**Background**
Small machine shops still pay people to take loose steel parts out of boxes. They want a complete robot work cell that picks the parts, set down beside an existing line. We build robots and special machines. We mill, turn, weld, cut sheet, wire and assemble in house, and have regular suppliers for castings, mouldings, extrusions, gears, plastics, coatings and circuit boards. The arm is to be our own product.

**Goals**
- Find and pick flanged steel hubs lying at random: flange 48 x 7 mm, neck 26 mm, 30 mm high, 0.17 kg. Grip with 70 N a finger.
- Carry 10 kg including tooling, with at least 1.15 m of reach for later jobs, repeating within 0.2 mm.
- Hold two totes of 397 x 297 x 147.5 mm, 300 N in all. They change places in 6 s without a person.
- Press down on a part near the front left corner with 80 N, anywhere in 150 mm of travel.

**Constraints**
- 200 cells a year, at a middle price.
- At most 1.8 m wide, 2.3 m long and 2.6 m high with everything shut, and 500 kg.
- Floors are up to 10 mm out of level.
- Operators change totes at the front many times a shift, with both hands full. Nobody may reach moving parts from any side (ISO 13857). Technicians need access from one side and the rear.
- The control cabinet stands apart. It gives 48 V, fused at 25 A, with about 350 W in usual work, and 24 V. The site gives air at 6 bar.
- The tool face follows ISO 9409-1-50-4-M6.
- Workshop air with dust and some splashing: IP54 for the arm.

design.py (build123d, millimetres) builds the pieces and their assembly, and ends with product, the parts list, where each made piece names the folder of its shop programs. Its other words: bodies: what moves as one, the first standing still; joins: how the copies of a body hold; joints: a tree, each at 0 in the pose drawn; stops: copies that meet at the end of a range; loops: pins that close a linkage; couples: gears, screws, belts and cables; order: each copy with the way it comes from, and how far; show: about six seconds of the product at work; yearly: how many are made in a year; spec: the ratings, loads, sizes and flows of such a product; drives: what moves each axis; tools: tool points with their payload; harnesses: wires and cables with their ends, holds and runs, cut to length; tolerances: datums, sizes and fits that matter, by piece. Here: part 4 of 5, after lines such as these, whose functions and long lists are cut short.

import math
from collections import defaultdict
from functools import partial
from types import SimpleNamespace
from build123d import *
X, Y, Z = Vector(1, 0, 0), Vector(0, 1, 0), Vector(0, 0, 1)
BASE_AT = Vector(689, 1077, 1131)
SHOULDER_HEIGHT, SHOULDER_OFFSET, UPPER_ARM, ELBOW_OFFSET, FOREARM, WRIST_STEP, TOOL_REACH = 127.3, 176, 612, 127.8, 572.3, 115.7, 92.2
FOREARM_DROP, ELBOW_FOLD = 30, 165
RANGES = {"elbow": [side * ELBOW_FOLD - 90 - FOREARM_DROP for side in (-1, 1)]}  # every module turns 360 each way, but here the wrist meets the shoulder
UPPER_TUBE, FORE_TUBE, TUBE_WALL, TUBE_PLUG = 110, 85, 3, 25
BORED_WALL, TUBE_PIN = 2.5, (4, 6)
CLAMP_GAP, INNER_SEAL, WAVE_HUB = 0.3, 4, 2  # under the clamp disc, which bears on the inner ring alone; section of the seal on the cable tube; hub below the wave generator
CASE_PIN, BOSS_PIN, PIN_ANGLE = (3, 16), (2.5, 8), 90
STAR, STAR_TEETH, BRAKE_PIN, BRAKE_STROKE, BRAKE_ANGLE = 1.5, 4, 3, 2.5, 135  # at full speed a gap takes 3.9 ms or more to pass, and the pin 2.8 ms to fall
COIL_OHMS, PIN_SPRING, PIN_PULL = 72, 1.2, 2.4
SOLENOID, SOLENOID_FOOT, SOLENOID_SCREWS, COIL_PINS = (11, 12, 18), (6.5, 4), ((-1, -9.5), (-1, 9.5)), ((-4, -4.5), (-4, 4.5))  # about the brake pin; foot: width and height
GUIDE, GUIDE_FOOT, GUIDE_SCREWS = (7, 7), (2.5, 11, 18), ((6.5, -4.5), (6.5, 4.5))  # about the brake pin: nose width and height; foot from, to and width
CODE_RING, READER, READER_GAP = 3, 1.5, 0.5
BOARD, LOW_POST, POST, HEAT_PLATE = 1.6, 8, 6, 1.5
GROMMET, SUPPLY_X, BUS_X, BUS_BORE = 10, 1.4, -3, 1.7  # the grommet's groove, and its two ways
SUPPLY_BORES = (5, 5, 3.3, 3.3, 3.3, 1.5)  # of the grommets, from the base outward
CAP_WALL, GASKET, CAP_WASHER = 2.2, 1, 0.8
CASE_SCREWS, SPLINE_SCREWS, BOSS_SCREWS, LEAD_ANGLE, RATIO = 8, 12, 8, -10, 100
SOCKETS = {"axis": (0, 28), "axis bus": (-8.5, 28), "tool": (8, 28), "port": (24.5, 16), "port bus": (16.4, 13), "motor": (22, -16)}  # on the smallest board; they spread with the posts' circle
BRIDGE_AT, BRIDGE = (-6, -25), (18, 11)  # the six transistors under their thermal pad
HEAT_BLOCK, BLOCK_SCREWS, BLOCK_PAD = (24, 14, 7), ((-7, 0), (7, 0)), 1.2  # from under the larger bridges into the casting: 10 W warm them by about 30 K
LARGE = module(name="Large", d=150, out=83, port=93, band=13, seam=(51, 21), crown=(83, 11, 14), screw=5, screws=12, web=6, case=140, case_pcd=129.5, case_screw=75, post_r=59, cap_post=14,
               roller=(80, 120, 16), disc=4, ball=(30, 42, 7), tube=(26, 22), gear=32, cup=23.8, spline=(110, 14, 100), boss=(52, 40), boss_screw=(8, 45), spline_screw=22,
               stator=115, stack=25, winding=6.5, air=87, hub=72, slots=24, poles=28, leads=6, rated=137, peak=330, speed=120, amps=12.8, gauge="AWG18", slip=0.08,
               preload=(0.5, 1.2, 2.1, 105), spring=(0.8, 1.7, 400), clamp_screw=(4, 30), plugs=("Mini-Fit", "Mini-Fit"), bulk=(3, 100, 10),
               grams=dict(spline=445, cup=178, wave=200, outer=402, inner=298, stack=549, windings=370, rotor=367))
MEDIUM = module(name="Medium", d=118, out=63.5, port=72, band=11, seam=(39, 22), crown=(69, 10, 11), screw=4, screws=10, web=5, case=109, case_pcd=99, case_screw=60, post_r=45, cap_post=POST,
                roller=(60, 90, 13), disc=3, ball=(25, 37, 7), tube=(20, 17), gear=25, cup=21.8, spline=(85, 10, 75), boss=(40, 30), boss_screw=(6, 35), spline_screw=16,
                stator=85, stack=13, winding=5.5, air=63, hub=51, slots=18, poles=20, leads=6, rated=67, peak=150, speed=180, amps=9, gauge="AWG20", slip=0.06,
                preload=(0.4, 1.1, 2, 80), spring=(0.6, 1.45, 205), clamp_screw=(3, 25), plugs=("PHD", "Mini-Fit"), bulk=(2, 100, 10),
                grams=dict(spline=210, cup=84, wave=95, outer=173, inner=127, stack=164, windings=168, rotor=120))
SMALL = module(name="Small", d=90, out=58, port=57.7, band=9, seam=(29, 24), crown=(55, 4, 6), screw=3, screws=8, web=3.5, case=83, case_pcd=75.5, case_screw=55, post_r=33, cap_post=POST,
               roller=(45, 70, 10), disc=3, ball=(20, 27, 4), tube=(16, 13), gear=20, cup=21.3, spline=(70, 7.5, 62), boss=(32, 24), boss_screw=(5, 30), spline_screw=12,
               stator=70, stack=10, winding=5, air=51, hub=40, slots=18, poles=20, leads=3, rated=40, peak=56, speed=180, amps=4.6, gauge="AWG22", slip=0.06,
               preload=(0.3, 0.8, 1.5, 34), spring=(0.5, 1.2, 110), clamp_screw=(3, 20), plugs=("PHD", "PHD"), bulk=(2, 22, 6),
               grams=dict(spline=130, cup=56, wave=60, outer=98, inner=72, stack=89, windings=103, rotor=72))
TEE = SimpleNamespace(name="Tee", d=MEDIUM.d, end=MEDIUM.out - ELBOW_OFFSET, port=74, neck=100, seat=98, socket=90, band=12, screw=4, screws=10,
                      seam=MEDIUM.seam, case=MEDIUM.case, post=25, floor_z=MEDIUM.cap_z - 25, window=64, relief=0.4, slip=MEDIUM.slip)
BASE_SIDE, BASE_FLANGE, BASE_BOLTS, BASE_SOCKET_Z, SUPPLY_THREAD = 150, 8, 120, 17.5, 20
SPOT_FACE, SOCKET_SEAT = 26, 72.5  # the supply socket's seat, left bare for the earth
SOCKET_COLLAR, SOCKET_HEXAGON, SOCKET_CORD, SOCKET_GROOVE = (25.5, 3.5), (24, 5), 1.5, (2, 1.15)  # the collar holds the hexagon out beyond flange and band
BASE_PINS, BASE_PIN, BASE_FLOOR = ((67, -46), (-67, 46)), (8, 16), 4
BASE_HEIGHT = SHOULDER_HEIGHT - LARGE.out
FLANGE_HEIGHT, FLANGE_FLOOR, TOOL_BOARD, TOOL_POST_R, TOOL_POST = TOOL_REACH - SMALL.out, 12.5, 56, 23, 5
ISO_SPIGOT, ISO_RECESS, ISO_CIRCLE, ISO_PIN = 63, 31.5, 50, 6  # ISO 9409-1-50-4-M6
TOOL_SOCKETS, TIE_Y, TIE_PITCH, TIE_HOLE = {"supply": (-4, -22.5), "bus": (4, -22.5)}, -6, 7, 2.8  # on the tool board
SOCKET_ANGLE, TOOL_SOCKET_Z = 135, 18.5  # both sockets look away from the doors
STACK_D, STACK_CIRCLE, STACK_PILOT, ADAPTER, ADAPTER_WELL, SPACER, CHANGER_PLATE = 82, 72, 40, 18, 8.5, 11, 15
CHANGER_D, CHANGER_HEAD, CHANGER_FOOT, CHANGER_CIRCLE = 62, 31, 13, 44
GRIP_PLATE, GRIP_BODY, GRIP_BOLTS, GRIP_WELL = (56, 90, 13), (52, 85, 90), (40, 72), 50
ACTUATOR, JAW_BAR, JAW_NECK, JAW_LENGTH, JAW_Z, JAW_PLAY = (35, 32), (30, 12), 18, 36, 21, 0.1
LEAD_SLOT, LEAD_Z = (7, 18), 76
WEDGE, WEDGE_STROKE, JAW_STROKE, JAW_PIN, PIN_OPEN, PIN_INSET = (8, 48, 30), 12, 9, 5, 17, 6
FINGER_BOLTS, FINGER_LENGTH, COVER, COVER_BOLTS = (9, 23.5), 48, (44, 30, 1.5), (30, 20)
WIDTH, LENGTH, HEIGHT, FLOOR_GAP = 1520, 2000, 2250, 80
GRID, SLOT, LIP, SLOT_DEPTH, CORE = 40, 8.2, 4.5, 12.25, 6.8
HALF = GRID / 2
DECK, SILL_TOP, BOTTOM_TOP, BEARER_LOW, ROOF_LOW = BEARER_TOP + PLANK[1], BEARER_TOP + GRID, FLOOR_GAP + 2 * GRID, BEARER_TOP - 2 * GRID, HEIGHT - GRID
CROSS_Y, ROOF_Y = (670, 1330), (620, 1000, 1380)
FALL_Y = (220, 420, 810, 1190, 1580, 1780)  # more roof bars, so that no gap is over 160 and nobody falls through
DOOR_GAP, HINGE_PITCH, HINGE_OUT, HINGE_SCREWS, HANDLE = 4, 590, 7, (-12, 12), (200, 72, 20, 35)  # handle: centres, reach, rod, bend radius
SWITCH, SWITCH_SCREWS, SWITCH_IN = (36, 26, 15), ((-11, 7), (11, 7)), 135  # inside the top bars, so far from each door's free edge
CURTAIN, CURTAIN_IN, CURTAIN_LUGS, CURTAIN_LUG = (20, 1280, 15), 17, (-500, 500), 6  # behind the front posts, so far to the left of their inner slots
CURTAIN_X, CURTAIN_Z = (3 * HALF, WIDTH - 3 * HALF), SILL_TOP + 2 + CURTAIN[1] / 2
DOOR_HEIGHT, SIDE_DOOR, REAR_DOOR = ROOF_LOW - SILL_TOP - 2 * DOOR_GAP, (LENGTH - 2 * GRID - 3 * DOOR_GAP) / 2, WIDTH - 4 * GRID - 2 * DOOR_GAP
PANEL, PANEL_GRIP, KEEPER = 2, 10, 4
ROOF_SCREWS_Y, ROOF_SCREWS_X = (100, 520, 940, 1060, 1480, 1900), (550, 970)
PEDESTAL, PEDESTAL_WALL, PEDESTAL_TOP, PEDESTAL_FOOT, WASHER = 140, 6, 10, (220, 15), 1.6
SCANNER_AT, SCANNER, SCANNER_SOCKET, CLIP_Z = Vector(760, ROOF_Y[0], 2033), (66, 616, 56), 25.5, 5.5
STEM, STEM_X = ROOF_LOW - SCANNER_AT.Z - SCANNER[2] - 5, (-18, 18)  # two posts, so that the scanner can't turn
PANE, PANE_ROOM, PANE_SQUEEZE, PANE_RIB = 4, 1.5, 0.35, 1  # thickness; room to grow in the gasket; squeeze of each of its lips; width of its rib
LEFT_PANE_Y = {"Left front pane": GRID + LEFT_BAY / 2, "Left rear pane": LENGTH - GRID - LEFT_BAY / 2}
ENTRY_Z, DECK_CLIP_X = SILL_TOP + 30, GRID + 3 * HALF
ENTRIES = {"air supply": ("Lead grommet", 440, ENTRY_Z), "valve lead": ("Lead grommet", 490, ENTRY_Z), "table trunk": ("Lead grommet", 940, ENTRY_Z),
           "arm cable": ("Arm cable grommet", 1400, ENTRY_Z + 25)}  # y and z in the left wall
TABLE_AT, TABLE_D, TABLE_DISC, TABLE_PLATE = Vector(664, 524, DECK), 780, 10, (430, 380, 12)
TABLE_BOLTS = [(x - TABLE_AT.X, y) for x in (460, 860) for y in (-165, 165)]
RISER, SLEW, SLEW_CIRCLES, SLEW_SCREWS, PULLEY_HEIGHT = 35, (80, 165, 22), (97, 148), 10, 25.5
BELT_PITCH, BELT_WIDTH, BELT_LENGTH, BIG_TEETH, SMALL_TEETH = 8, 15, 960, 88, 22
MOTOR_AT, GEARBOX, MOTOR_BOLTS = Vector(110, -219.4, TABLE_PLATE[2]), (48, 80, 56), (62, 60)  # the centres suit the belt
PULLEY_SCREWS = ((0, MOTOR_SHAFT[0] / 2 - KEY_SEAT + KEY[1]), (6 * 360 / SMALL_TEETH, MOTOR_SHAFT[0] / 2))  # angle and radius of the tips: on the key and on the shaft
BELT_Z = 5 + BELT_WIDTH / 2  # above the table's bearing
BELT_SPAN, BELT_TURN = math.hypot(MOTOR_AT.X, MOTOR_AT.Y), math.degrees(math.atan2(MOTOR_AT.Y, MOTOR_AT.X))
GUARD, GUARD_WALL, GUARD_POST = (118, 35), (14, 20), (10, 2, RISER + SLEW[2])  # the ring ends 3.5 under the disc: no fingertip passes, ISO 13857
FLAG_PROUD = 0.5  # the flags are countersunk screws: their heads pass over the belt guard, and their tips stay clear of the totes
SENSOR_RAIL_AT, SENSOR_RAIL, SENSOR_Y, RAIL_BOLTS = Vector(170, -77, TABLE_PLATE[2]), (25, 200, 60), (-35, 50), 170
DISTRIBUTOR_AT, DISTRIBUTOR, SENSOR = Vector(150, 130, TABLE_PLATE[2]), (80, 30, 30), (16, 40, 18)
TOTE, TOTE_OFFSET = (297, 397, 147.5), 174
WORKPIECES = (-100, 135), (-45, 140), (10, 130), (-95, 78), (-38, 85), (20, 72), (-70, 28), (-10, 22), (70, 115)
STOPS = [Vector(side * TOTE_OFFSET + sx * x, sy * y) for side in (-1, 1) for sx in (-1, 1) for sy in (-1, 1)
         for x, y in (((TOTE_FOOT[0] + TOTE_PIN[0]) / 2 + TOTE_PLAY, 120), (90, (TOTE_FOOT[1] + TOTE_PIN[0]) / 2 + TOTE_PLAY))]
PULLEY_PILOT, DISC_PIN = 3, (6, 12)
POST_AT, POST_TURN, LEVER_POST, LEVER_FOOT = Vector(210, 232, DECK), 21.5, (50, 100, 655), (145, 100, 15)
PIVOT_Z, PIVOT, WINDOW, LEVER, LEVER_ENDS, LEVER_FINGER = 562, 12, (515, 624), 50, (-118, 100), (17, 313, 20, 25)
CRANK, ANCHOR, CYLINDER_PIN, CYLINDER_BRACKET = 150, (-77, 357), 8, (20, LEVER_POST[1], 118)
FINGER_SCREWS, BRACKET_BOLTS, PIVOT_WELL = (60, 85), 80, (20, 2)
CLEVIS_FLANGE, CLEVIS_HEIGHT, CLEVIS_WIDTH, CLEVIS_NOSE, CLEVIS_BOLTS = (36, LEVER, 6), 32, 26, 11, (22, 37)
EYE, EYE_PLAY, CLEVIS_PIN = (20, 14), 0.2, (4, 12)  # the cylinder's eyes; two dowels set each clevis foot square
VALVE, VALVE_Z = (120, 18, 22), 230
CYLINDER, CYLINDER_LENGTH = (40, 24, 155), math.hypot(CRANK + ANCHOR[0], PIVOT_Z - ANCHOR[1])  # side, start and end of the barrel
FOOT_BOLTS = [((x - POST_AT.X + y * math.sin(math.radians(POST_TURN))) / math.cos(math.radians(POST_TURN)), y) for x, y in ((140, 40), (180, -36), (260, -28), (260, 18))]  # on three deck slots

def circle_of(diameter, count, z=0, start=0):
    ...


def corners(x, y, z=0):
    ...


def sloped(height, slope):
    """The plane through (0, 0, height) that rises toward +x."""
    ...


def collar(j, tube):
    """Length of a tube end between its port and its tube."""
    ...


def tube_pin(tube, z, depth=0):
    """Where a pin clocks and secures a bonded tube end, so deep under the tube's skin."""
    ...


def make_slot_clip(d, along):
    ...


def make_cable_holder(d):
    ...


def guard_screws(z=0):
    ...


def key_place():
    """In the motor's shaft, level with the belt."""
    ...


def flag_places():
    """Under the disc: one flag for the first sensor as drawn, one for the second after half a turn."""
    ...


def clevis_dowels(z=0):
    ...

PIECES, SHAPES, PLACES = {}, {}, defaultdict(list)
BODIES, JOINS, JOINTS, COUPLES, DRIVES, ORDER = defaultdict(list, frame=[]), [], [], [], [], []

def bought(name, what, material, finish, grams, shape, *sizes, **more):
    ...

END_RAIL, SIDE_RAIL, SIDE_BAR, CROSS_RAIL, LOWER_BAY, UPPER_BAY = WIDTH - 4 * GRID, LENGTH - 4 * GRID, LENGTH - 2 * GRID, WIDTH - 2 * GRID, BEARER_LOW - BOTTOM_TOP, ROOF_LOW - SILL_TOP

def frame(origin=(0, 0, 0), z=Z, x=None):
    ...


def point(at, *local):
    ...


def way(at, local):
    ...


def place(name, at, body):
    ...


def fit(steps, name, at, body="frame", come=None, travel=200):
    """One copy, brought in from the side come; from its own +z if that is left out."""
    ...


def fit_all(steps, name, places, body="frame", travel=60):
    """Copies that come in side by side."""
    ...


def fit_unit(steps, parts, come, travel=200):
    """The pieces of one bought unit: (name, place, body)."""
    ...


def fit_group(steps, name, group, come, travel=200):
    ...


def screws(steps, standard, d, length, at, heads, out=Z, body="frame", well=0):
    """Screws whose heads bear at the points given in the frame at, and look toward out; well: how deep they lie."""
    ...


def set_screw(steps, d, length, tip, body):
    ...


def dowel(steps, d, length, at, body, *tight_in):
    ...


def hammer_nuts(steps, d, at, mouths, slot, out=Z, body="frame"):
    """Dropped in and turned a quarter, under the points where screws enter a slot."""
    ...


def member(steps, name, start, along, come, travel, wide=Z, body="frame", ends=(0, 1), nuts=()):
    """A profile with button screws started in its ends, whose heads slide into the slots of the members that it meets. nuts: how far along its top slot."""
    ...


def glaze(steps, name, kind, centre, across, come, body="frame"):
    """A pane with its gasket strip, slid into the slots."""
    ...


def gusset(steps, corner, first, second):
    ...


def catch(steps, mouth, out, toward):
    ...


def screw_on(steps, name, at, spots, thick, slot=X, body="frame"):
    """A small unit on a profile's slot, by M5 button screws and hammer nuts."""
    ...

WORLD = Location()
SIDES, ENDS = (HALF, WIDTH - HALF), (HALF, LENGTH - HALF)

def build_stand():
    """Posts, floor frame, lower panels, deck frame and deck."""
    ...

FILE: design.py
def build_turntable():
    at, plate = frame(TABLE_AT), TABLE_PLATE[2]
    top = plate + RISER + SLEW[2]
    disc_top = top + PULLEY_HEIGHT + TABLE_DISC
    hammer_nuts(ORDER, 6, at, TABLE_BOLTS, Y)
    fit(ORDER, "Table plate", at)
    screws(ORDER, "ISO4762", 6, 16, at, [(x, y, plate - 6.5) for x, y in TABLE_BOLTS])
    fit(ORDER, "Table riser", at * Pos(0, 0, plate))
    bearing = at * Pos(0, 0, plate + RISER)
    fit_unit(ORDER, [("Table bearing outer ring", bearing, "frame"), ("Table bearing inner ring", bearing, "table")], Z)
    screws(ORDER, "ISO4762", 5, 60, at, circle_of(SLEW_CIRCLES[1], SLEW_SCREWS, top - 5.4))
    motor = at * Pos(MOTOR_AT)
    case, shaft = fit_unit(ORDER, [("Table motor", motor, "frame"), ("Table motor shaft", motor, "table pinion")], Z)
    screws(ORDER, "ISO7380", 5, 16, motor, corners(*MOTOR_BOLTS, 6))
    run = at * Pos(0, 0, top) * Rot(0, 0, BELT_TURN)
    fit_all(ORDER, "Guard post", [run * Pos(spot) for spot in guard_screws(-GUARD_POST[2])])
    fit(ORDER, "Guard floor", run)
    fit(ORDER, "Pulley key", motor * key_place(), "table pinion", X, 20)
    pinion = fit(ORDER, "Motor pulley", at * Pos(MOTOR_AT.X, MOTOR_AT.Y, top), "table pinion")
    for angle, radius in PULLEY_SCREWS:
        set_screw(ORDER, 4, 10, at * Pos(MOTOR_AT.X, MOTOR_AT.Y, top) * Rot(0, 0, angle) * frame((radius, 0, BELT_Z), X), "table pinion")
    pulley = fit(ORDER, "Table pulley", at * Pos(0, 0, top), "table")
    belt = place("Table belt", run * Pos(0, 0, BELT_Z - BELT_WIDTH / 2), "frame")
    ORDER.append({"put": [belt], "in_place": "wound"})  # endless: laid on with the motor slid in
    fit(ORDER, "Belt guard", run * Pos(0, 0, PANEL))
    screws(ORDER, "ISO4762", 5, 80, run, guard_screws(PANEL + GUARD_WALL[1] / 2))
    rail = at * Pos(SENSOR_RAIL_AT)
    fit(ORDER, "Sensor rail", rail)
    screws(ORDER, "ISO4762", 5, 60, rail, [(0, side * RAIL_BOLTS / 2, SENSOR_RAIL[2] - 10) for side in (-1, 1)])
    fit_all(ORDER, "Table sensor", [rail * Pos(0, y, SENSOR_RAIL[2]) for y in SENSOR_Y])
    screws(ORDER, "ISO7380", 3, 25, rail, [(0, y + step, SENSOR_RAIL[2] + SENSOR[2]) for y in SENSOR_Y for step in (-14, 14)])
    fit(ORDER, "Distributor", at * Pos(DISTRIBUTOR_AT))
    screws(ORDER, "ISO4762", 4, 40, at * Pos(DISTRIBUTOR_AT), [(side * 33, 0, DISTRIBUTOR[2]) for side in (-1, 1)])
    group, under = [], at * Pos(0, 0, disc_top - TABLE_DISC)
    disc = fit(group, "Table disc", under, "table")
    screws(group, "ISO10642", 8, 10, under, [spot + Z * (0.04 - FLAG_PROUD) for spot in flag_places()], -Z, "table")
    JOINS.extend([pin, disc, "press"] for pin in fit_all(group, "Tote pin", [under * Pos(spot + Z * TABLE_DISC) for spot in STOPS], "table"))
    for spot in circle_of(SLEW_CIRCLES[0], 2, -DISC_PIN[1] / 2, PIN_ANGLE):
        dowel(ORDER, *DISC_PIN, under * Pos(spot), "table", pulley)
    fit_group(ORDER, "table top", group, Z)
    screws(ORDER, "ISO10642", 5, 45, at, circle_of(SLEW_CIRCLES[0], SLEW_SCREWS, disc_top - 0.25), body="table")
    JOINTS.append({"name": "table", "type": "hinge", "on": "frame", "moves": "table", "at": point(at, 0, 0, top - SLEW[2] / 2), "axis": Z})  # runs one way, from flag to flag
    JOINTS.append({"name": "table pinion", "type": "hinge", "on": "frame", "moves": "table pinion", "at": point(motor, 0, 0, 40), "axis": Z})
    COUPLES.append({"follows": "table pinion", "drive": "table", "between": [pinion, pulley], "belt": belt})
    DRIVES.append({"joint": "table", "by": [case, shaft], "rated": 22, "peak": 40, "speed": 45, "brake": True})  # ramps over 0.5 s, in a stop over 0.1 s, and creeps onto the flag; it has no brake, as the worm locks itself
    return TABLE_AT + Z * disc_top


LEVER_FRAME = frame(POST_AT, Z, X.rotate(Axis.Z, POST_TURN))
CYLINDER_AXIS = Vector(-CRANK - ANCHOR[0], 0, PIVOT_Z - ANCHOR[1])
CYLINDER_FRAME = LEVER_FRAME * frame((ANCHOR[0], 0, ANCHOR[1]), CYLINDER_AXIS, Y.cross(CYLINDER_AXIS))


def clevis_foot(steps, at, host, body):
    for spot in clevis_dowels(CLEVIS_FLANGE[2] - 1 - CLEVIS_PIN[1]):
        dowel(steps, *CLEVIS_PIN, at * Pos(spot), body, host)
    foot = fit(steps, "Clevis foot", at, body)
    screws(steps, "ISO4762", 5, 16, at, corners(*CLEVIS_BOLTS, CLEVIS_FLANGE[2]), body=body)
    return foot


def build_lever():
    steps, arm, at = [], [], LEVER_FRAME
    pivot, bracket, across = at * Pos(0, 0, PIVOT_Z), at * Pos(-LEVER_POST[0] / 2, 0, ANCHOR[1]), way(at, Y)
    post = fit(steps, "Lever post", at)
    fit(steps, "Lever foot", at, come=-Z)
    screws(steps, "ISO10642", 8, 30, at, [(0, side * 30, 0.24) for side in (-1, 1)], -Z)
    lever = fit(arm, "Lever", pivot, "lever")
    for side in (Y, -Y):  # each stands 0.3 proud, and keeps the lever off the post; pressing closes the bores, so both are sized last, in line
        JOINS.append([fit(arm, "Lever bush", pivot * frame(side * (LEVER / 2 + 0.3), -side), "lever", way(at, side)), lever, "press"])
    upper = clevis_foot(arm, pivot * frame((LEVER_ENDS[0], 0, 0), -X, Z), lever, "lever")
    fit_group(steps, "lever arm", arm, way(at, -X))
    dowel(steps, PIVOT, LEVER_POST[1], pivot * frame((0, -LEVER_POST[1] / 2, 0), Y), "frame", post)
    fit(steps, "Lever finger", pivot * Pos(0, 0, LEVER / 2), "lever", way(at, X))
    screws(steps, "ISO7380", 8, 40, pivot, [(x, 0, LEVER / 2 + LEVER_FINGER[3]) for x in FINGER_SCREWS], body="lever")
    plate = fit(steps, "Cylinder bracket", bracket, come=way(at, -X))
    screws(steps, "ISO4762", 8, 25, bracket, [(8.5 - CYLINDER_BRACKET[0], 0, side * BRACKET_BOLTS / 2) for side in (-1, 1)], -X)
    lower = clevis_foot(steps, bracket * frame((-CYLINDER_BRACKET[0], 0, 0), -X, Z), plate, "frame")
    barrel, piston = fit_unit(steps, [("Cylinder barrel", CYLINDER_FRAME, "cylinder"), ("Cylinder rod", CYLINDER_FRAME, "piston")], way(at, -X))
    for z, body, foot in ((0, "frame", lower), (CYLINDER_LENGTH, "lever", upper)):
        dowel(steps, CYLINDER_PIN, CLEVIS_WIDTH, CYLINDER_FRAME * frame((0, -CLEVIS_WIDTH / 2, z), Y), body, foot)
    valve = at * frame((0, LEVER_POST[1] / 2, VALVE_Z), Y, Z)
    fit(steps, "Lever valve", valve)
    screws(steps, "ISO4762", 4, 30, valve, [(side * 35, 0, VALVE[2]) for side in (-1, 1)])
    hammer_nuts(ORDER, 6, WORLD, [point(at, x, y, 0) for x, y in FOOT_BOLTS], Y)
    fit_group(ORDER, "lever post", steps, Z)
    screws(ORDER, "ISO4762", 6, 20, at, [(x, y, LEVER_FOOT[2] - 6.5) for x, y in FOOT_BOLTS])
    JOINTS.append({"name": "lever", "type": "hinge", "on": "frame", "moves": "lever", "at": pivot.position, "axis": across})
    JOINTS.append({"name": "cylinder swing", "type": "hinge", "on": "frame", "moves": "cylinder", "at": CYLINDER_FRAME.position, "axis": across})
    JOINTS.append({"name": "lever stroke", "type": "slide", "on": "cylinder", "moves": "piston", "at": point(CYLINDER_FRAME, 0, 0, CYLINDER[2]), "axis": way(CYLINDER_FRAME, Z), "range": [-22, 58]})
    DRIVES.append({"joint": "lever stroke", "by": [barrel, piston], "rated": 245, "peak": 295, "speed": 100})


def post_places(j, at, z):
    return [at * Pos(spot) for spot in circle_of(2 * j.post_r, 3, z, 60)]


def code_ring(steps, name, at, shaft, body):
    """Gapped to its reader with a feeler, and held by a set screw that faces the low side of the rim, so that the board comes out from under the cap."""
    group, at = [], at * Rot(0, 0, 125)
    copy = fit(group, name, at, body)
    set_screw(group, 2, 4, at * frame((0, shaft / 2, CODE_RING / 2), Y), body)
    fit_group(steps, copy, group, way(at, Z))


def build_brake(steps, j, at, shaft, rotor, clutch, case):
    """The star in its slip clutch, pressed on while the shaft's other end can still be backed up, and the guide of the pin."""
    n = j.name
    fit(steps, f"{n} brake collar", at, rotor)
    spring = fit(steps, f"{n} brake spring", at * Pos(0, 0, j.spring_z), rotor)
    star = fit(steps, f"{n} brake star", at * Pos(0, 0, j.star_z), clutch)
    group = []
    hub = fit(group, f"{n} brake hub", at, rotor)
    lining = fit(group, f"{n} friction ring", at * Pos(0, 0, j.star_z + STAR), rotor, way(at, -Z))
    fit_group(steps, hub, group, way(at, Z))
    clip_ring = fit(steps, f"{n} retaining ring", at * Pos(0, 0, j.clip_z), rotor)
    code = fit(steps, f"{n} motor code ring", at * Pos(0, 0, j.code_z), rotor)
    JOINS.extend([[hub, shaft, "press"], [lining, hub, "glue"], [code, hub, "glue"], [clip_ring, shaft, "snap"]])
    JOINTS.append({"name": clutch, "type": "hinge", "on": rotor, "moves": clutch, "at": point(at, 0, 0, j.star_z + STAR / 2), "axis": way(at, Z), "holds_by": [spring, star]})  # slips only in a hard stop
    fit(steps, "Pin guide", at * j.guide_at, case)
    screws(steps, "ISO10642", 3, 12, at * j.guide_at, [(x, y, GUIDE[1] - 0.04) for x, y in GUIDE_SCREWS], body=case)


def build_joint(name, j, at, clock, parent, child, case_on):
    """One joint module, built aside. clock: where the neighbour's cap lies, by which the output flange's screw holes are turned."""
    steps, up, down = [], way(at, Z), way(at, -Z)
    case, output, rotor = case_on, child if case_on == parent else parent, f"{name} rotor"
    out, n = frame(at.position, up, clock), j.name
    housing = fit(steps, f"{n} housing", at, case)
    fit(steps, f"{n} wave washer", at * Pos(0, 0, j.rear_z + j.ball[2]), case, down)
    stack = at * Pos(0, 0, j.stack_z)
    stator, windings = fit_unit(steps, [(f"{n} stator", stack, case), (f"{n} windings", stack, case)], down)
    group = []
    shaft = fit(group, f"{n} rotor shaft", at, rotor)
    magnets = fit(group, f"{n} rotor", stack, rotor, down)
    bearings = [fit_unit(group, [(f"{n} rotor bearing outer ring", at * Pos(0, 0, z), case), (f"{n} rotor bearing inner ring", at * Pos(0, 0, z), rotor)], come) for z, come in ((j.plate_z + 1, down), (j.rear_z, up))]
    front_plate = fit(group, f"{n} front plate", at, case, down)
    dowel(group, *CASE_PIN, at * frame(circle_of(j.case_pcd, 1, (j.skirt_z + j.shoulder_z + CASE_PIN[1]) / 2, PIN_ANGLE)[0], -Z), case, front_plate)
    wave = fit(group, f"{n} wave generator", at * Pos(0, 0, j.spline_z), rotor, down)
    inner_seal = fit(group, f"{n} inner seal", at * Pos(0, 0, j.spline_z - WAVE_HUB - INNER_SEAL), rotor, down)
    fit_group(steps, rotor, group, down)
    build_brake(steps, j, at, shaft, rotor, f"{name} clutch", case)
    gear, cup = [], []
    tube = fit(cup, f"{n} cable tube", out, output)
    nut = fit(cup, f"{n} nut ring", out, output, down)
    flexspline = fit(cup, f"{n} flexspline", out, output, down)
    fit(gear, f"{n} gear case", at, case)
    fit(gear, f"{n} circular spline", at * Pos(0, 0, j.spline_z), case)
    screws(gear, "ISO4762", j.screw, j.spline_screw, at, circle_of(j.spline[2], SPLINE_SCREWS, j.spline_z + j.spline[1]), Z, case)
    fit_group(gear, f"{name} cup", cup, up)
    fit(gear, f"{n} clamp disc", out, output, down)
    roller = at * Pos(0, 0, j.roller_z)
    fit_unit(gear, [(f"{n} output bearing outer ring", roller, case), (f"{n} output bearing inner ring", roller, output)], down)
    fit_group(steps, f"{name} gear", gear, down)
    retainer = fit(steps, f"{n} retainer", at, case, down)
    screws(steps, "ISO4762", j.screw, j.case_screw, at, circle_of(j.case_pcd, CASE_SCREWS, j.face + j.screw, 22.5), -Z, case)
    seal = fit(steps, f"{n} shaft seal", at * Pos(0, 0, j.face), case, down)
    slide = fit(steps, f"{n} slide ring", at, case, down)
    group = []
    flange = fit(group, f"{n} output flange", out, output)
    dowel(group, *BOSS_PIN, out * Pos(circle_of(j.boss[1] + 2, 1, j.boss_z - 5, PIN_ANGLE)[0]), output, flange)
    fit_group(steps, flange, group, down)
    screws(steps, "ISO4762", *j.clamp_screw, out, circle_of(j.clamp_pcd, BOSS_SCREWS, -j.out - j.web, 22.5), -Z, output)
    screws(steps, "ISO4762", *j.boss_screw, out, circle_of(j.boss[1], BOSS_SCREWS, j.head_z, 22.5), -Z, output)
    if j.block_at:
        block = fit(steps, "Heat block", at * j.block_at, case)
        screws(steps, "ISO10642", 3, 12, at * j.block_at, [(x, y, HEAT_BLOCK[2] - 0.04) for x, y in BLOCK_SCREWS], body=case)
        JOINS.append([fit(steps, "Block pad", at * j.block_at * Pos(0, 0, HEAT_BLOCK[2]), case), block, "glue"])
    fit_all(steps, f"Standoff {LOW_POST}", post_places(j, at, j.floor_z), case)
    group = []
    board = fit(group, f"{n} drive board", at * Pos(0, 0, j.board_z), case)
    readers = [fit(group, "Encoder reader", at * frame((-j.reader_r, 0, z), side), case) for z, side in ((j.board_z, -Z), (j.board_z + BOARD, Z))]
    brake = at * j.brake_at * Pos(0, 0, j.board_z + BOARD)
    coil, pin = fit_unit(group, [("Brake solenoid", brake, case), ("Brake pin", brake, f"{name} brake pin")], up)
    screws(group, "ISO7380", 3, 5, brake, [(x, y, -BOARD) for x, y in SOLENOID_SCREWS], -Z, case)  # tightened before the coil's pins are soldered
    fit_group(steps, f"{name} board", group, up)
    code_ring(steps, f"{n} output code ring", at * Pos(0, 0, j.ring_z), j.tube[0], output)
    fit_all(steps, f"Standoff {POST}", post_places(j, at, j.board_z + BOARD), case)
    JOINS.extend([a, b, "press"] for a, b in ((stator, housing), (magnets, shaft), (bearings[0][1], shaft), (bearings[1][1], shaft), (wave, shaft),
                                              (nut, tube), (seal, retainer), (inner_seal, wave), (slide, retainer)))
    JOINS.append([bearings[0][0], front_plate, "glue"])  # retaining compound: this bearing takes the wave generator's thrust both ways
    JOINS.extend([[readers[0], board, "solder"], [readers[1], board, "solder"], [coil, board, "solder"]])
    JOINTS.append({"name": name, "type": "hinge", "on": parent, "moves": child, "at": point(at, 0, 0, j.roller_z + j.roller[2] / 2), "axis": up, "range": RANGES.get(name, [-360, 360])})
    JOINTS.append({"name": rotor, "type": "hinge", "on": case, "moves": rotor, "at": stack.position, "axis": up})
    JOINTS.append({"name": f"{name} brake", "type": "slide", "on": case, "moves": f"{name} brake pin", "at": brake.position, "axis": down, "range": [0, BRAKE_STROKE]})
    COUPLES.append({"follows": rotor, "drive": name, "ratio": -RATIO if case == parent else RATIO, "between": [wave, flexspline], "unit": True})
    DRIVES.append({"joint": name, "by": [stator, magnets], "rated": j.rated, "peak": j.peak, "speed": j.speed, "brake": True})
    DRIVES.append({"joint": f"{name} brake", "by": [coil, pin], "rated": PIN_SPRING, "peak": PIN_PULL, "speed": 890})  # drawn released; the unit's own spring drops the pin
    return SimpleNamespace(name=name, j=j, at=at, steps=steps, body=case, board=board, windings=windings)


def build_heat_plate(axis, bore):
    """Goes on once the links have been drawn through the cable tube, plugs and all. Gives the grommet."""
    j, group, heat = axis.j, [], axis.at * Pos(0, 0, axis.j.heat_z)
    plate = fit(group, f"{j.name} heat plate", heat, axis.body)
    grommet = fit(group, f"Grommet {bore}", heat, axis.body)
    JOINS.append([fit(group, "Thermal pad", heat * frame(Vector(BRIDGE_AT) * j.spread, -Z), axis.body), plate, "glue"])
    fit_group(ORDER, f"{axis.name} heat plate", group, way(heat, Z), 70)
    fit_all(ORDER, f"Standoff {j.cap_post}", post_places(j, axis.at, j.heat_z + HEAT_PLATE), axis.body)
    return grommet


def couple(steps, j, at, body):
    """The radial screws and the band of a coupling; at lies in the middle of the band, with z along it and x toward the cap."""
    for head in circle_of(j.seat - 0.48, j.screws, 0, 180 / j.screws):
        screws(steps, "ISO10642", j.screw, 2 * j.screw + 2, at, [head], head.normalized(), body)
    steps.append({"put": [place(f"{j.name} band", at * Pos(0, 0, -j.band / 2), body)], "in_place": "wound"})  # stretched over the joint


def port(j, at, back=0):
    """The frame on a side port's face, or so far back from it."""
    return at * frame((j.port - back, 0, 0), X, Z)


def build_tube(name, d, first, first_at, second, second_at, body):
    steps, start, end = [], port(first, first_at), port(second, second_at)
    tube = fit(steps, name, start * Pos(0, 0, collar(first, d)), body)
    for j, at in ((first, start), (second, end)):
        tube_end, spot = fit(steps, f"{j.name} tube end", at, body, way(at, -Z)), tube_pin(d, collar(j, d) + TUBE_PLUG / 2, TUBE_PIN[1])
        JOINS.append([tube_end, tube, "glue"])
        dowel(steps, *TUBE_PIN, at * frame(spot, X * math.copysign(1, spot.X)), body, tube_end)
    fit_group(ORDER, name, steps, way(start, Z), 60)
    couple(ORDER, first, port(first, first_at, first.band / 2), body)


FOREARM_WAY = (-Y).rotate(Axis.X, FOREARM_DROP)
BASE_FRAME = frame(BASE_AT + Z * SHOULDER_HEIGHT, Z, X)
SHOULDER_FRAME = frame(BASE_FRAME.position + X * SHOULDER_OFFSET, X, Z)
ELBOW_FRAME = frame(SHOULDER_FRAME.position + Z * UPPER_ARM, X, -Z)
TEE_FRAME = frame(ELBOW_FRAME.position - X * ELBOW_OFFSET, -X, FOREARM_WAY)
WRIST_1_FRAME = frame(TEE_FRAME.position + FOREARM_WAY * FOREARM, -X, -FOREARM_WAY)
WRIST_2_FRAME = frame(WRIST_1_FRAME.position + X * WRIST_STEP, Y, -X)
WRIST_3_FRAME = frame(WRIST_2_FRAME.position - Y * WRIST_STEP, Z, Y)
TOOL_FRAME = frame(WRIST_3_FRAME.position - Z * TOOL_REACH)
SUPPLY_FRAME = frame(BASE_AT + Vector(0, SOCKET_SEAT, BASE_SOCKET_Z), Y)
TOOL_SOCKET_FRAME = TOOL_FRAME * Rot(0, 0, SOCKET_ANGLE) * frame((SMALL.d / 2, 0, TOOL_SOCKET_Z), X)
GRIPPER_FRAME = TOOL_FRAME * Pos(0, 0, -ADAPTER - SPACER - CHANGER_PLATE - CHANGER_HEAD - CHANGER_FOOT - GRIP_PLATE[2] - GRIP_BODY[2])

def build_arm():
    axes = [build_joint("base", LARGE, BASE_FRAME, X, "frame", "shoulder link", "shoulder link"),
            build_joint("shoulder", LARGE, SHOULDER_FRAME, Z, "shoulder link", "upper arm", "upper arm"),
            build_joint("elbow", MEDIUM, ELBOW_FRAME, FOREARM_WAY, "upper arm", "forearm", "upper arm"),
            build_joint("wrist 1", SMALL, WRIST_1_FRAME, Y, "forearm", "first wrist link", "forearm"),
            build_joint("wrist 2", SMALL, WRIST_2_FRAME, Z, "first wrist link", "second wrist link", "first wrist link"),
            build_joint("wrist 3", SMALL, WRIST_3_FRAME, X, "second wrist link", "tool", "second wrist link")]
    fit(ORDER, "Base", frame(BASE_AT))
    screws(ORDER, "ISO4762", 8, 18, frame(BASE_AT), corners(BASE_BOLTS, BASE_BOLTS, BASE_FLANGE))
    steps = []
    fit(steps, "Supply socket", SUPPLY_FRAME)
    fit(steps, "Socket seal", SUPPLY_FRAME * Pos(0, 0, SOCKET_GROOVE[1] / 2), come=-Y, travel=20)
    fit_group(ORDER, "supply socket", steps, Y)
    fit_group(ORDER, "base joint", axes[0].steps, Z, 60)
    couple(ORDER, LARGE, frame(BASE_AT + Z * (BASE_HEIGHT - LARGE.band / 2)), "frame")
    fit_group(ORDER, "shoulder joint", axes[1].steps, X, 60)
    couple(ORDER, LARGE, port(LARGE, BASE_FRAME, LARGE.band / 2), "shoulder link")
    build_tube("Upper arm tube", UPPER_TUBE, LARGE, SHOULDER_FRAME, MEDIUM, ELBOW_FRAME, "upper arm")
    for axis in axes[2:]:
        fit_group(ORDER, f"{axis.name} joint", axis.steps, way(axis.at, -X), 60)
        couple(ORDER, axis.j, port(axis.j, axis.at, axis.j.band / 2), axis.body)
        if axis.j is MEDIUM:
            fit(ORDER, "Elbow tee", TEE_FRAME, "forearm", travel=60)
            couple(ORDER, MEDIUM, TEE_FRAME * Pos(0, 0, TEE.end + MEDIUM.band / 2), "forearm")
            fit_all(ORDER, f"Standoff {TEE.post}", post_places(MEDIUM, TEE_FRAME, TEE.floor_z), "forearm")
            build_tube("Forearm tube", FORE_TUBE, TEE, TEE_FRAME, SMALL, WRIST_1_FRAME, "forearm")
    steps = []
    fit(steps, "Tool flange", TOOL_FRAME, "tool")
    fit(steps, "Tool socket", TOOL_SOCKET_FRAME, "tool")
    fit_all(steps, f"Standoff {TOOL_POST}", [TOOL_FRAME * Pos(spot) for spot in circle_of(2 * TOOL_POST_R, 2, FLANGE_FLOOR)], "tool")
    fit(steps, "Tool board", TOOL_FRAME * Pos(0, 0, FLANGE_FLOOR + TOOL_POST), "tool")
    screws(steps, "ISO7380", 3, 5, TOOL_FRAME, circle_of(2 * TOOL_POST_R, 2, FLANGE_FLOOR + TOOL_POST + BOARD), body="tool")
    fit_group(ORDER, "tool flange", steps, -Z, 60)
    couple(ORDER, SMALL, TOOL_FRAME * Pos(0, 0, FLANGE_HEIGHT - SMALL.band / 2), "tool")
    for axis, bore in zip(axes, SUPPLY_BORES):
        axis.grommet = build_heat_plate(axis, bore)
    for j, at, body in [(a.j, a.at, a.body) for a in axes] + [(MEDIUM, TEE_FRAME, "forearm")]:
        fit(ORDER, f"{j.name} cap gasket", at * sloped(*j.seam).location, body, way(at, Z), 70)
        fit(ORDER, f"{j.name} cap", at, body, travel=70)
        fit_all(ORDER, "Sealing washer", post_places(j, at, j.cap_z + 2), body, 40)
        screws(ORDER, "ISO7380", 3, 6, at, circle_of(2 * j.post_r, 3, j.cap_z + 2 + CAP_WASHER, 60), body=body)
    return axes


def build_tool():
    adapter = TOOL_FRAME * Pos(0, 0, -ADAPTER)
    plate = adapter * Pos(0, 0, -SPACER - CHANGER_PLATE)
    head = plate * Pos(0, 0, -CHANGER_HEAD)
    top, at, pins = GRIPPER_FRAME * Pos(0, 0, GRIP_BODY[2]), GRIPPER_FRAME, GRIPPER_FRAME * Pos(0, 0, JAW_Z)
    steps = []
    dowel(steps, ISO_PIN, 12, adapter * Pos(0, ISO_CIRCLE / 2, ADAPTER - 7), "tool", fit(steps, "Tool adapter", adapter, "tool"))
    fit_group(ORDER, "tool adapter", steps, -Z, 60)
    screws(ORDER, "ISO4762", 6, 16, adapter, circle_of(ISO_CIRCLE, 4, ADAPTER_WELL, 45), -Z, "tool")
    steps = []
    fit_unit(steps, [("Changer head", head, "tool"), ("Changer foot", head * Pos(0, 0, -CHANGER_FOOT), "tool")], Z)  # stays locked
    fit(steps, "Changer plate", plate, "tool")
    screws(steps, "ISO4762", 5, 16, plate, circle_of(ISO_CIRCLE + 2, 4, CHANGER_PLATE - 6, 45), body="tool")
    fit(steps, "Tool spacer", adapter * Pos(0, 0, -SPACER), "tool")
    fit_group(ORDER, "tool changer", steps, -Z, 60)
    screws(ORDER, "ISO4762", 4, 30, plate, circle_of(STACK_CIRCLE, 4, 4.5), -Z, "tool", well=40)
    fit(ORDER, "Gripper plate", top, "tool", -Z, 60)
    screws(ORDER, "ISO4762", 5, 16, top, circle_of(CHANGER_CIRCLE, 4, 5.5, 45), -Z, "tool")
    steps, loops = [], []
    fit(steps, "Gripper body", at, "tool")
    drive = fit_unit(steps, [("Gripper actuator", top * Pos(0, 0, -ACTUATOR[1]), "tool"), ("Actuator rod", pins * Pos(0, 0, 12), "wedge")], Z)
    fit(steps, "Wedge", pins, "wedge", -Z)
    screws(steps, "ISO7380", 4, 35, pins, [(0, 0, 12 - WEDGE[2])], -Z, "wedge")
    JOINTS.append({"name": "grip", "type": "slide", "on": "tool", "moves": "wedge", "at": pins.position, "axis": Z, "range": [0, WEDGE_STROKE]})
    DRIVES.append({"joint": "grip", "by": drive, "rated": 200, "peak": 260, "speed": 40, "brake": True})
    for body, turn in (("rear jaw", 0), ("front jaw", 180)):
        seat = pins * Rot(0, 0, turn) * Pos(0, PIN_OPEN, 0)
        jaw = fit(steps, "Jaw", seat, body, way(seat, Y), 60)
        JOINS.append([fit(steps, "Dowel 5x28", frame(seat.position + X * (JAW_BAR[0] / 2 - 1), -X), body, travel=50), jaw, "press"])
        finger = seat * Pos(0, 0, 0.3 - JAW_Z)
        JOINTS.append({"name": body, "type": "slide", "on": "tool", "moves": body, "at": seat.position, "axis": way(seat, -Y)})
        loops.append({"between": ["wedge", body], "at": seat.position, "axis": X, "type": "slot", "along": way(seat, Vector(0, JAW_STROKE, WEDGE_STROKE)).normalized(), "finger": finger})
    fit(steps, "Gripper cover", at * frame(z=-Z), "tool")
    screws(steps, "ISO7380", 3, 6, at, corners(*COVER_BOLTS, -COVER[2]), -Z, "tool")
    for loop in loops:
        finger, body = loop.pop("finger"), loop["between"][1]
        fit(steps, "Finger", finger, body, -Z)
        screws(steps, "ISO4762", 4, 16, finger, [(side * FINGER_BOLTS[0] / 2, FINGER_BOLTS[1], -10) for side in (-1, 1)], -Z, body)
    fit_group(ORDER, "gripper", steps, -Z, 60)
    screws(ORDER, "ISO4762", 4, 50, at, corners(*GRIP_BOLTS, GRIP_WELL), -Z, "tool", GRIP_WELL)
    return loops


def build_door(name, kind, width, hinge_at, along, out, stop):
    """hinge_at: in the face of the frame, in the gap beside the post, level with the door's lower edge."""
    steps, edge = [], Vector(hinge_at) + along * DOOR_GAP / 2 - out * HALF
    fit(steps, "Door stile", frame(edge + along * HALF, Z, along), name)
    member(steps, f"{kind} rail", edge + along * GRID + Z * HALF, along, -Z, 60, body=name)
    stile = frame(edge + along * (width - HALF), Z, Z.cross(out))
    fit(steps, "Meeting stile", stile, name, Z, 60)
    glaze(steps, f"{kind} pane", kind, edge + along * width / 2 + Z * DOOR_HEIGHT / 2, along, Z, name)
    member(steps, f"{kind} rail", edge + along * GRID + Z * (DOOR_HEIGHT - HALF), along, Z, 60, body=name)
    fit(steps, "Door handle", frame(point(stile, 0, -HALF, DOOR_HEIGHT / 2), out, out.cross(along)), name)
    screws(steps, "ISO4762", 8, 35, stile, [(0, -1, (DOOR_HEIGHT + side * HANDLE[0]) / 2) for side in (-1, 1)], Y, name)
    strike = frame(edge + along * (width - stop) - out * HALF + Z * (DOOR_HEIGHT - HALF), -out, along)
    hammer_nuts(steps, 5, strike, [(0, 0, 0)], X, body=name)
    keeper = fit(steps, "Keeper", strike, name, travel=40)
    screws(steps, "ISO10642", 5, 12, strike, [(0, 0, KEEPER - 0.25)], body=name)
    tag, inset = point(strike, stop - SWITCH_IN, 0, 0), SWITCH_SCREWS[0][1]
    screw_on(steps, "Door tag", frame(tag + Z * inset, -out, Z.cross(out)), SWITCH_SCREWS, SWITCH[2], body=name)
    hinges = [frame(Vector(hinge_at) + out * HINGE_OUT + Z * (DOOR_HEIGHT / 2 + k * HINGE_PITCH), along.cross(out), along) for k in (-1, 0, 1)]
    reach = HALF + DOOR_GAP / 2
    for at in hinges:
        hammer_nuts(steps, 5, at, [(reach, -HINGE_OUT, z) for z in HINGE_SCREWS], Z, Y, name)
        fit_unit(steps, [("Post hinge leaf", at, "frame"), ("Door hinge leaf", at, name)], out, 40)
        screws(steps, "ISO10642", 5, 16, at, [(reach, -0.05, z) for z in HINGE_SCREWS], Y, name)
        hammer_nuts(ORDER, 5, at, [(-reach, -HINGE_OUT, z) for z in HINGE_SCREWS], Z, Y)
    fit_group(ORDER, name, steps, out)
    for at in hinges:
        screws(ORDER, "ISO10642", 5, 16, at, [(-reach, -0.05, z) for z in HINGE_SCREWS], Y)
    magnet = catch(ORDER, strike.position + Z * (DOOR_GAP + GRID), -out, -Z)
    screw_on(ORDER, "Door switch", frame(tag + Z * (DOOR_GAP + GRID - inset), -out, out.cross(Z)), SWITCH_SCREWS, SWITCH[2])
    JOINTS.append({"name": name, "type": "hinge", "on": "frame", "moves": name, "at": hinges[1].position, "axis": along.cross(out), "range": [0, 180], "holds_by": "hand"})  # swings free when open; shut, the 40 N magnet holds its keeper
    return {"joint": name, "at": 0, "between": [keeper, magnet]}


def build_guard():
    """Roof, left wall, scanner, light curtain and doors."""
    level = HEIGHT - HALF
    for y in ENDS:
        member(ORDER, "End bar", (2 * GRID, y, level), X, Z, 100)
    roof = []
    member(roof, "Side bar", (SIDES[0], GRID, level), Y, Z, 100)
    for y in sorted(ROOF_Y + FALL_Y)[::-1]:
        member(roof, "Scanner bar" if y == SCANNER_AT.Y else "Roof bar", (GRID, y, level), X, -Y, LENGTH, Y)
    member(roof, "Side bar", (SIDES[1], GRID, level), Y, -Y, LENGTH)
    member(roof, "Mullion", (HALF, LENGTH / 2, SILL_TOP), Z, -Y, LENGTH, X)
    member(roof, "Side bar", (SIDES[0], GRID, SILL_TOP - HALF), Y, -Y, LENGTH)
    for (name, y), come in zip(LEFT_PANE_Y.items(), (-Y, Y)):
        glaze(roof, name, "Left bay", (HALF, y, SILL_TOP + UPPER_BAY / 2), Y, come)
    fit_group(ORDER, "roof and left wall", roof, Z, HEIGHT)
    for x, inward in ((GRID, X), (WIDTH - GRID, -X)):
        gusset(ORDER, (x, ROOF_Y[0] - HALF, level), inward, -Y)
    for k, at in enumerate(PLACES["Corner post"]):
        JOINS.append([fit(ORDER, "Post cap", at * Pos(0, 0, HEIGHT - FLOOR_GAP - 4)), f"Corner post-{k + 1}", "press"])
    group = []
    fit(group, "Scanner", frame(SCANNER_AT))
    fit_all(group, "Scanner stem", [frame(SCANNER_AT + Vector(x, 0, SCANNER[2] + 5)) for x in STEM_X])
    fit_group(ORDER, "scanner", group, -Z, 40)
    screws(ORDER, "ISO4762", 8, 30, WORLD, [(SCANNER_AT.X + x, SCANNER_AT.Y, level - 1) for x in STEM_X])
    for role, x in zip(("receiver", "sender"), CURTAIN_X):
        screw_on(ORDER, f"Curtain {role}", frame((x, GRID, CURTAIN_Z), Y), [(0, y) for y in CURTAIN_LUGS], CURTAIN_LUG, Y)
    low, gap = SILL_TOP + DOOR_GAP, GRID + DOOR_GAP / 2
    return [build_door("near door", "Side door", SIDE_DOOR, (WIDTH, gap, low), Y, X, 80),
            build_door("far door", "Side door", SIDE_DOOR, (WIDTH, LENGTH - gap, low), -Y, X, 80),
            build_door("rear door", "Rear door", REAR_DOOR, (GRID + gap, LENGTH, low), X, Y, 80)]


def close_guard():
    """Once all leads are laid: the grommets round those in the left wall, and the roof's panes over the others."""
    for harness in HARNESSES:
        harness.setdefault("after", ORDER[-1]["put"][0])
    for grommet, y, z in ENTRIES.values():
        fit(ORDER, grommet, frame((HALF + PANE / 2, y, z), -X), travel=20)
    sides, ends = [Vector(x, y, HEIGHT) for x in SIDES for y in ROOF_SCREWS_Y], [Vector(x, y, HEIGHT) for x in ROOF_SCREWS_X for y in ENDS]
    hammer_nuts(ORDER, 6, WORLD, sides, Y)
    hammer_nuts(ORDER, 6, WORLD, ends, X)
    for at in (frame((0, 0, HEIGHT)), frame((0, LENGTH, HEIGHT + PANE), -Z)):
        fit(ORDER, "Roof pane", at, come=Z)
    fit_all(ORDER, "Roof washer", [frame(at + Z * PANE) for at in sides + ends])
    screws(ORDER, "ISO4762", 6, 16, WORLD, [at + Z * (PANE + WASHER) for at in sides + ends])  # 1.5 N m, so that the panes can slide


def set_totes(top):
    """Totes and parts are lifted in over the front sill."""
    def lift_in(name, at, on, lift):
        ORDER.append({"put": [place(name, frame(at), "table")], "path": [Z * lift, Y * -900]})
        JOINS.append([*ORDER[-1]["put"], on, "rests"])

    for side in (-1, 1):
        lift_in("Tote", top + X * side * TOTE_OFFSET, "Table disc-1", 20)
    for x, y in WORKPIECES:
        lift_in("Workpiece", top + Vector(TOTE_OFFSET + x, y, 5), "Tote-2", TOTE[2])


build_stand()
TABLE_TOP = build_turntable()
build_lever()
AXES = build_arm()
LOOPS = build_tool() + [{"between": ["piston", "lever"], "at": point(CYLINDER_FRAME, 0, 0, CYLINDER_LENGTH), "axis": way(LEVER_FRAME, Y)}]
DOOR_STOPS = build_guard()
set_totes(TABLE_TOP)


# ---------------------------------------------------------------- wiring
# The control box stands apart, with the mains, the fuse of each rail, the safety processors, the pendant and the stop button.
#   The light curtain of the open front and the three door switches each have two channels to it; all other ways in are glazed.
#   The deck's leads and the arm's own cable leave by grommets in the left wall, the roof's leads by notches in its panes.
#   A stop drops both coils of the lever valve at once and brakes the motors; then it cuts their rails, and all brakes fall in. A chopper on the arm's side of the contactor holds the rail under 54 V.
# 48 V, 7.3 A in usual work, fused at 25 A: control box > supply socket > J1 and J2 of the base, shoulder and elbow boards, in three wires and contacts a pole.
#   On from there: 10 A fuse on the elbow board > J1 and J2 of the wrist boards > 1 A fuse > J6 > tool board. The RS-485 bus is a twisted pair of its own, from J4 and J5.
#   The wrists' supply is five loose AWG26 wires a pole, which bear 3950 degrees a metre: a full turn on the 95 mm along a wrist's axis is 3800.
#   Each motor: three half bridges of its drive board, by its leads at J3. Each brake solenoid: 48 V behind a resettable fuse, pulsed by Q7, on the board. Both encoder readers: SPI, on the board.
# 24 V, 0.6 A: step-down converter of the tool board > tool socket > lead of the gripper's actuator, with two outputs and two inputs.
# 24 V, 3 A: control box > trunk cable > distributor > table motor and both table sensors.
# 24 V, 1 A, which stays on in a stop: control box > leads of the light curtain and the door switches, and through the stop's contacts the lever valve's lead.
# PoE 48 V, 0.6 A: vision computer > scanner cable. Air, 6 bar: supply hose > lever valve > two hoses > cylinder.
HARNESSES, CLIP_PITCH = [], 140
LENGTHS = {"Large motor": 60, "Medium motor": 55, "Small motor": 50}
LINKS = {"base": ((75, 195, 32.5), (65, 195, 34.5)), "shoulder": ((75, 260), (65, 245)), "upper arm": ((690,), (690,)), "elbow": ((55, 780), (50, 790)),
         "wrist 1": ((44, 177), (40, 176)), "wrist 2": ((44, 177), (40, 176)), "wrist 3": ((39, 118, 9), (40, 118, 9))}  # free lengths of the supply and of the bus, from the axis plug on
BUS_WIRES = [["BUS_A", "near.1", "far.1", "AWG26 PTFE flex white", 0.05], ["BUS_B", "near.2", "far.2", "AWG26 PTFE flex green", 0.05]]


def led(at, *points):
    return [point(at, *p) for p in points]


def plug(axis, ref, **more):
    return {"board": axis.board, "ref": ref, "keyed": "by the length of its wires", **more}


def tail(on, at, out, by="lead", **more):
    return {"on": on, "by": by, "at": at, "out": out, **more}


def to_port(axis, bus):
    """In at the side port, past the motor's sleeve and over the board's notch to the port plug."""
    j, (x, y), side = axis.j, (v * axis.j.spread for v in SOCKETS["port bus" if bus else "port"]), -1 if bus else 4
    over = [(x + 10, y - 10, j.heat_z + 11), (x + 3, y - 3, j.heat_z + 9)] if bus else [(x + 3, y - 8, j.heat_z + 23) if j.plugs[1] == "Mini-Fit" else (x + 5, y - 6, j.heat_z + 15)]
    return led(axis.at, (j.d / 2 + 5, side, 6), (j.case / 2 + 2, side, j.floor_z), (j.board_r - 3, side + 1, j.heat_z), *over)


def supply_wires(size, each, amps, net="+48V", in_turn=False):
    """Each pole takes one row of the plug; in_turn: the plug's pins are numbered from row to row."""
    poles = [(net, "red"), ("GND", "black")] * each if in_turn else [(net, "red")] * each + [("GND", "black")] * each
    return [[pole, f"near.{k}", f"far.{k}", f"{size} PTFE flex {colour}", round(amps / each, 1)] for k, (pole, colour) in enumerate(poles, 1)]


def link(name, bus, after, near, far, via, supply, holds, cover=None):
    cover = "twisted" if bus else cover
    HARNESSES.append({"name": f"{name} {'bus' if bus else 'link'}", "after": after, "ends": {"near": near, "far": far}, "holds": holds,
                      "runs": [{"via": ["near", *via, "far"]} | ({"cover": cover} if cover else {})], "wires": BUS_WIRES if bus else supply})


def through_joint(axis, bus, after, far, way_there, supply, outlet="axis", clamp=None):
    """From a plug over to the grommet, out through the cable tube, and past a clamp on the other side of the joint if the far end is close."""
    j, (first, second, *last), x = axis.j, LINKS[axis.name][bus], BUS_X if bus else SUPPLY_X
    socket = "axis bus" if bus else outlet
    (u, v), rise = (c * j.spread for c in SOCKETS[socket]), 10 if socket != "axis" else 24 if j.plugs[0] == "Mini-Fit" else 15
    over = led(axis.at, (0.7 * u, 0.65 * v, j.heat_z + rise), (x, 4, j.heat_z + 0.75 * rise))
    holds = {"grommet": {"by": axis.grommet, "at": point(axis.at, x, 0, j.heat_z + HEAT_PLATE / 2), "along": way(axis.at, -Z), "after": f"@{axis.name} heat plate"}}
    via = [first, *over, "grommet", second, *led(axis.at, (x, 0, 0), (x, 0, 8 - j.out)), *way_there] + ["clamp", *last] * bool(clamp)
    link(axis.name, bus, after, plug(axis, {"axis": "J1", "axis bus": "J4", "tool": "J6"}[socket]), far, via, supply, holds | ({"clamp": clamp} if clamp else {}))


def clip(d, host, mouth, out, slot, along):
    """A cable clip in a profile's slot, as a hold."""
    name, at = f"Cable clip {d}", frame(mouth, out, slot)
    bought(name, f"snap-in clip for slot 8 and a {d} mm cable", "PA6", "white plastic", 2, make_slot_clip, d, X if along == slot else Y)
    JOINS.append([fit(ORDER, name, at, travel=30), host, "snap"])
    return {"by": JOINS[-1][0], "at": point(at, 0, 0, CLIP_Z), "along": along}


def stick(d, host, foot, out, along, body="frame"):
    """A self-adhesive cable holder, as a hold."""
    name, at = f"Cable holder {d}", frame(foot, out, along)
    bought(name, f"self-adhesive holder for a {d} mm cable", "PA6", "grey plastic", 1, make_cable_holder, d)
    steps = []
    JOINS.append([fit(steps, name, at, body, travel=15), host, "glue"])
    ORDER.insert(next(k for k, step in enumerate(ORDER, 1) if host in step.get("put", ())), *steps)
    return {"by": JOINS[-1][0], "at": point(at, 0, 0, CLIP_Z), "along": along}


def cable(name, first, second, via, kind, d, holds=None, **more):
    HARNESSES.append({"name": name, "ends": {"a": first, "b": second}, "holds": holds or {}, "runs": [["a", *via, "b"]], "cables": [{"kind": kind, "d": d, "from": "a", "to": "b", **more}]})


def outside(y, z):
    return {"by": "open", "at": Vector(-5, y, z), "out": X}


def over_bar(y, d):
    """The point and the end of a lead that lies on the left top bar."""
    z = HEIGHT + d / 2 + 1
    return Vector(GRID, y, z), outside(y, z)


def wire_arm():
    base, shoulder, elbow, wrist_1, wrist_2, wrist_3 = AXES
    for axis in AXES:
        j, (x, y) = axis.j, (v * axis.j.spread for v in SOCKETS["motor"])
        hole, each = axis.at * Rot(0, 0, LEAD_ANGLE) * Pos(j.lead_r, 0, 0), j.leads // 3
        start = tail(axis.windings, point(hole, 0, 0, j.wall_z - 0.5), way(hole, Z), pins={str(k): point(hole, at) for k, at in enumerate(circle_of(0.5 * j.leads + 0.3, j.leads, j.wall_z - 0.5), 1)})
        HARNESSES.append({"name": f"{axis.name} motor", "after": f"@{axis.name} board", "ends": {"motor": start, "drive": plug(axis, "J3", fitted_in_place=True)},
                          "runs": [["motor", LENGTHS[f"{j.name} motor"], point(hole, 0, 0, j.heat_z), point(axis.at, x + 3, y + 6, j.heat_z + 15), "drive"]],
                          "wires": [[f"PHASE_{'UVW'[k // each]}", f"motor.{k + 1}", f"drive.{k + 1}", f"{j.gauge} PTFE {('red', 'yellow', 'blue')[k // each]}", j.amps / each] for k in range(j.leads)]})
    trunk, wrists = supply_wires("AWG18", 3, 25), partial(supply_wires, "AWG26", 5, 10, in_turn=True)
    for bus, inlet, x, d in ((False, "J2", 3, 5), (True, "J5", -6, BUS_BORE)):
        pins = [(x + 1, 0), (x - 1, 0)] if bus else [(x + 1.9 * k, z) for z in (1, -1) for k in (-1, 0, 1)]
        back = point(SUPPLY_FRAME, 0, 0, -7)
        leads = tail("Supply socket-1", back + X * x, -Y, pins={str(k): back + Vector(u, 0, v) for k, (u, v) in enumerate(pins, 1)})
        through_joint(base, bus, "@base joint", leads, [], trunk, clamp=stick(d, "Base-1", BASE_AT + Vector(2 * x - 3, 36, BASE_FLOOR), Z, Y))
        through_joint(shoulder, bus, "@shoulder joint", plug(base, inlet), to_port(base, bus), trunk)
        link("upper arm", bus, "@elbow joint", plug(shoulder, inlet), plug(elbow, inlet), [*LINKS["upper arm"][bus], *to_port(shoulder, bus)[::-1], *to_port(elbow, bus)], trunk, {}, "twisted")
        forearm = led(TEE_FRAME, (10, x, -20), (TEE.port, x, 0), (FOREARM - 100, x, 0))
        through_joint(elbow, bus, "@wrist 1 joint", plug(wrist_1, inlet), forearm + to_port(wrist_1, bus), wrists("+48V_WRISTS>+48V"))
        for axis, beyond in ((wrist_1, wrist_2), (wrist_2, wrist_3)):
            through_joint(axis, bus, f"@{beyond.name} joint", plug(beyond, inlet), led(axis.at, (BUS_X if bus else SUPPLY_X, 0, axis.j.head_z)) + to_port(beyond, bus), wrists())
        tie = {"tie": "Tool board-1", "at": point(TOOL_FRAME, TIE_PITCH / 2 * (1 if bus else -1), TIE_Y, FLANGE_FLOOR + TOOL_POST + BOARD + 1), "along": way(TOOL_FRAME, -Y)}
        through_joint(wrist_3, bus, "Tool board-1", {"board": "Tool board-1", "ref": "J3" if bus else "J1"}, [], supply_wires("AWG26", 1, 1, "+48V_TOOL>+48V"), "tool", tie)
        HARNESSES[-1]["ends"]["near"]["after"] = "@tool flange"  # threaded up the joint as the flange goes on
    nets = zip("AI2 AI3 DI1 DI0 +24V DO1 DO0 GND".split(), "white brown green yellow grey pink blue red".split())
    cores = [[net, str(k), str(k), colour, 0.6 if k in (5, 8) else 0.05] for k, (net, colour) in enumerate(nets, 1)]
    back = tail("Tool socket-1", point(TOOL_SOCKET_FRAME, 0, 0, -7), way(TOOL_SOCKET_FRAME, -Z), pins={str(k): point(TOOL_SOCKET_FRAME, at) for k, at in enumerate(circle_of(3.6, 8, -7), 1)})
    HARNESSES.append({"name": "tool socket", "after": "Tool board-1", "ends": {"board": {"board": "Tool board-1", "ref": "J2", "fitted_in_place": True}, "socket": back},
                      "runs": [["board", 28, "socket"]], "wires": [[net, f"board.{a}", f"socket.{b}", f"AWG28 PTFE {colour}", amps] for net, a, b, colour, amps in cores]})
    cable("gripper lead", tail("Gripper actuator-1", point(GRIPPER_FRAME, 0, ACTUATOR[0] / 2, LEAD_Z), Y), tail("Tool socket-1", point(TOOL_SOCKET_FRAME, 0, 0, 8), way(TOOL_SOCKET_FRAME, Z), "M8 8", exit=-Z, fitted_in_place=True),
          [46, "relief", 125], "6x0.14 cable", 4.6, {"relief": stick(4.6, "Gripper plate-1", point(GRIPPER_FRAME, 0, GRIP_PLATE[1] / 2, GRIP_BODY[2] + 8.5), Y, Z, "tool")}, cores=cores[2:])


def deck_lead(name, start, via, kind, d, **more):
    """Over the deck to a clip in one of its slots, and out above the left sill."""
    _, y, z = ENTRIES[name]
    cable(name, start, outside(y, z), [*via, "deck", 117, Vector(GRID, y, z - 3), Vector(HALF, y, z)], kind, d, {"deck": clip(d, "Deck plank-1", (DECK_CLIP_X, y, DECK), Z, Y, -X)}, **more)
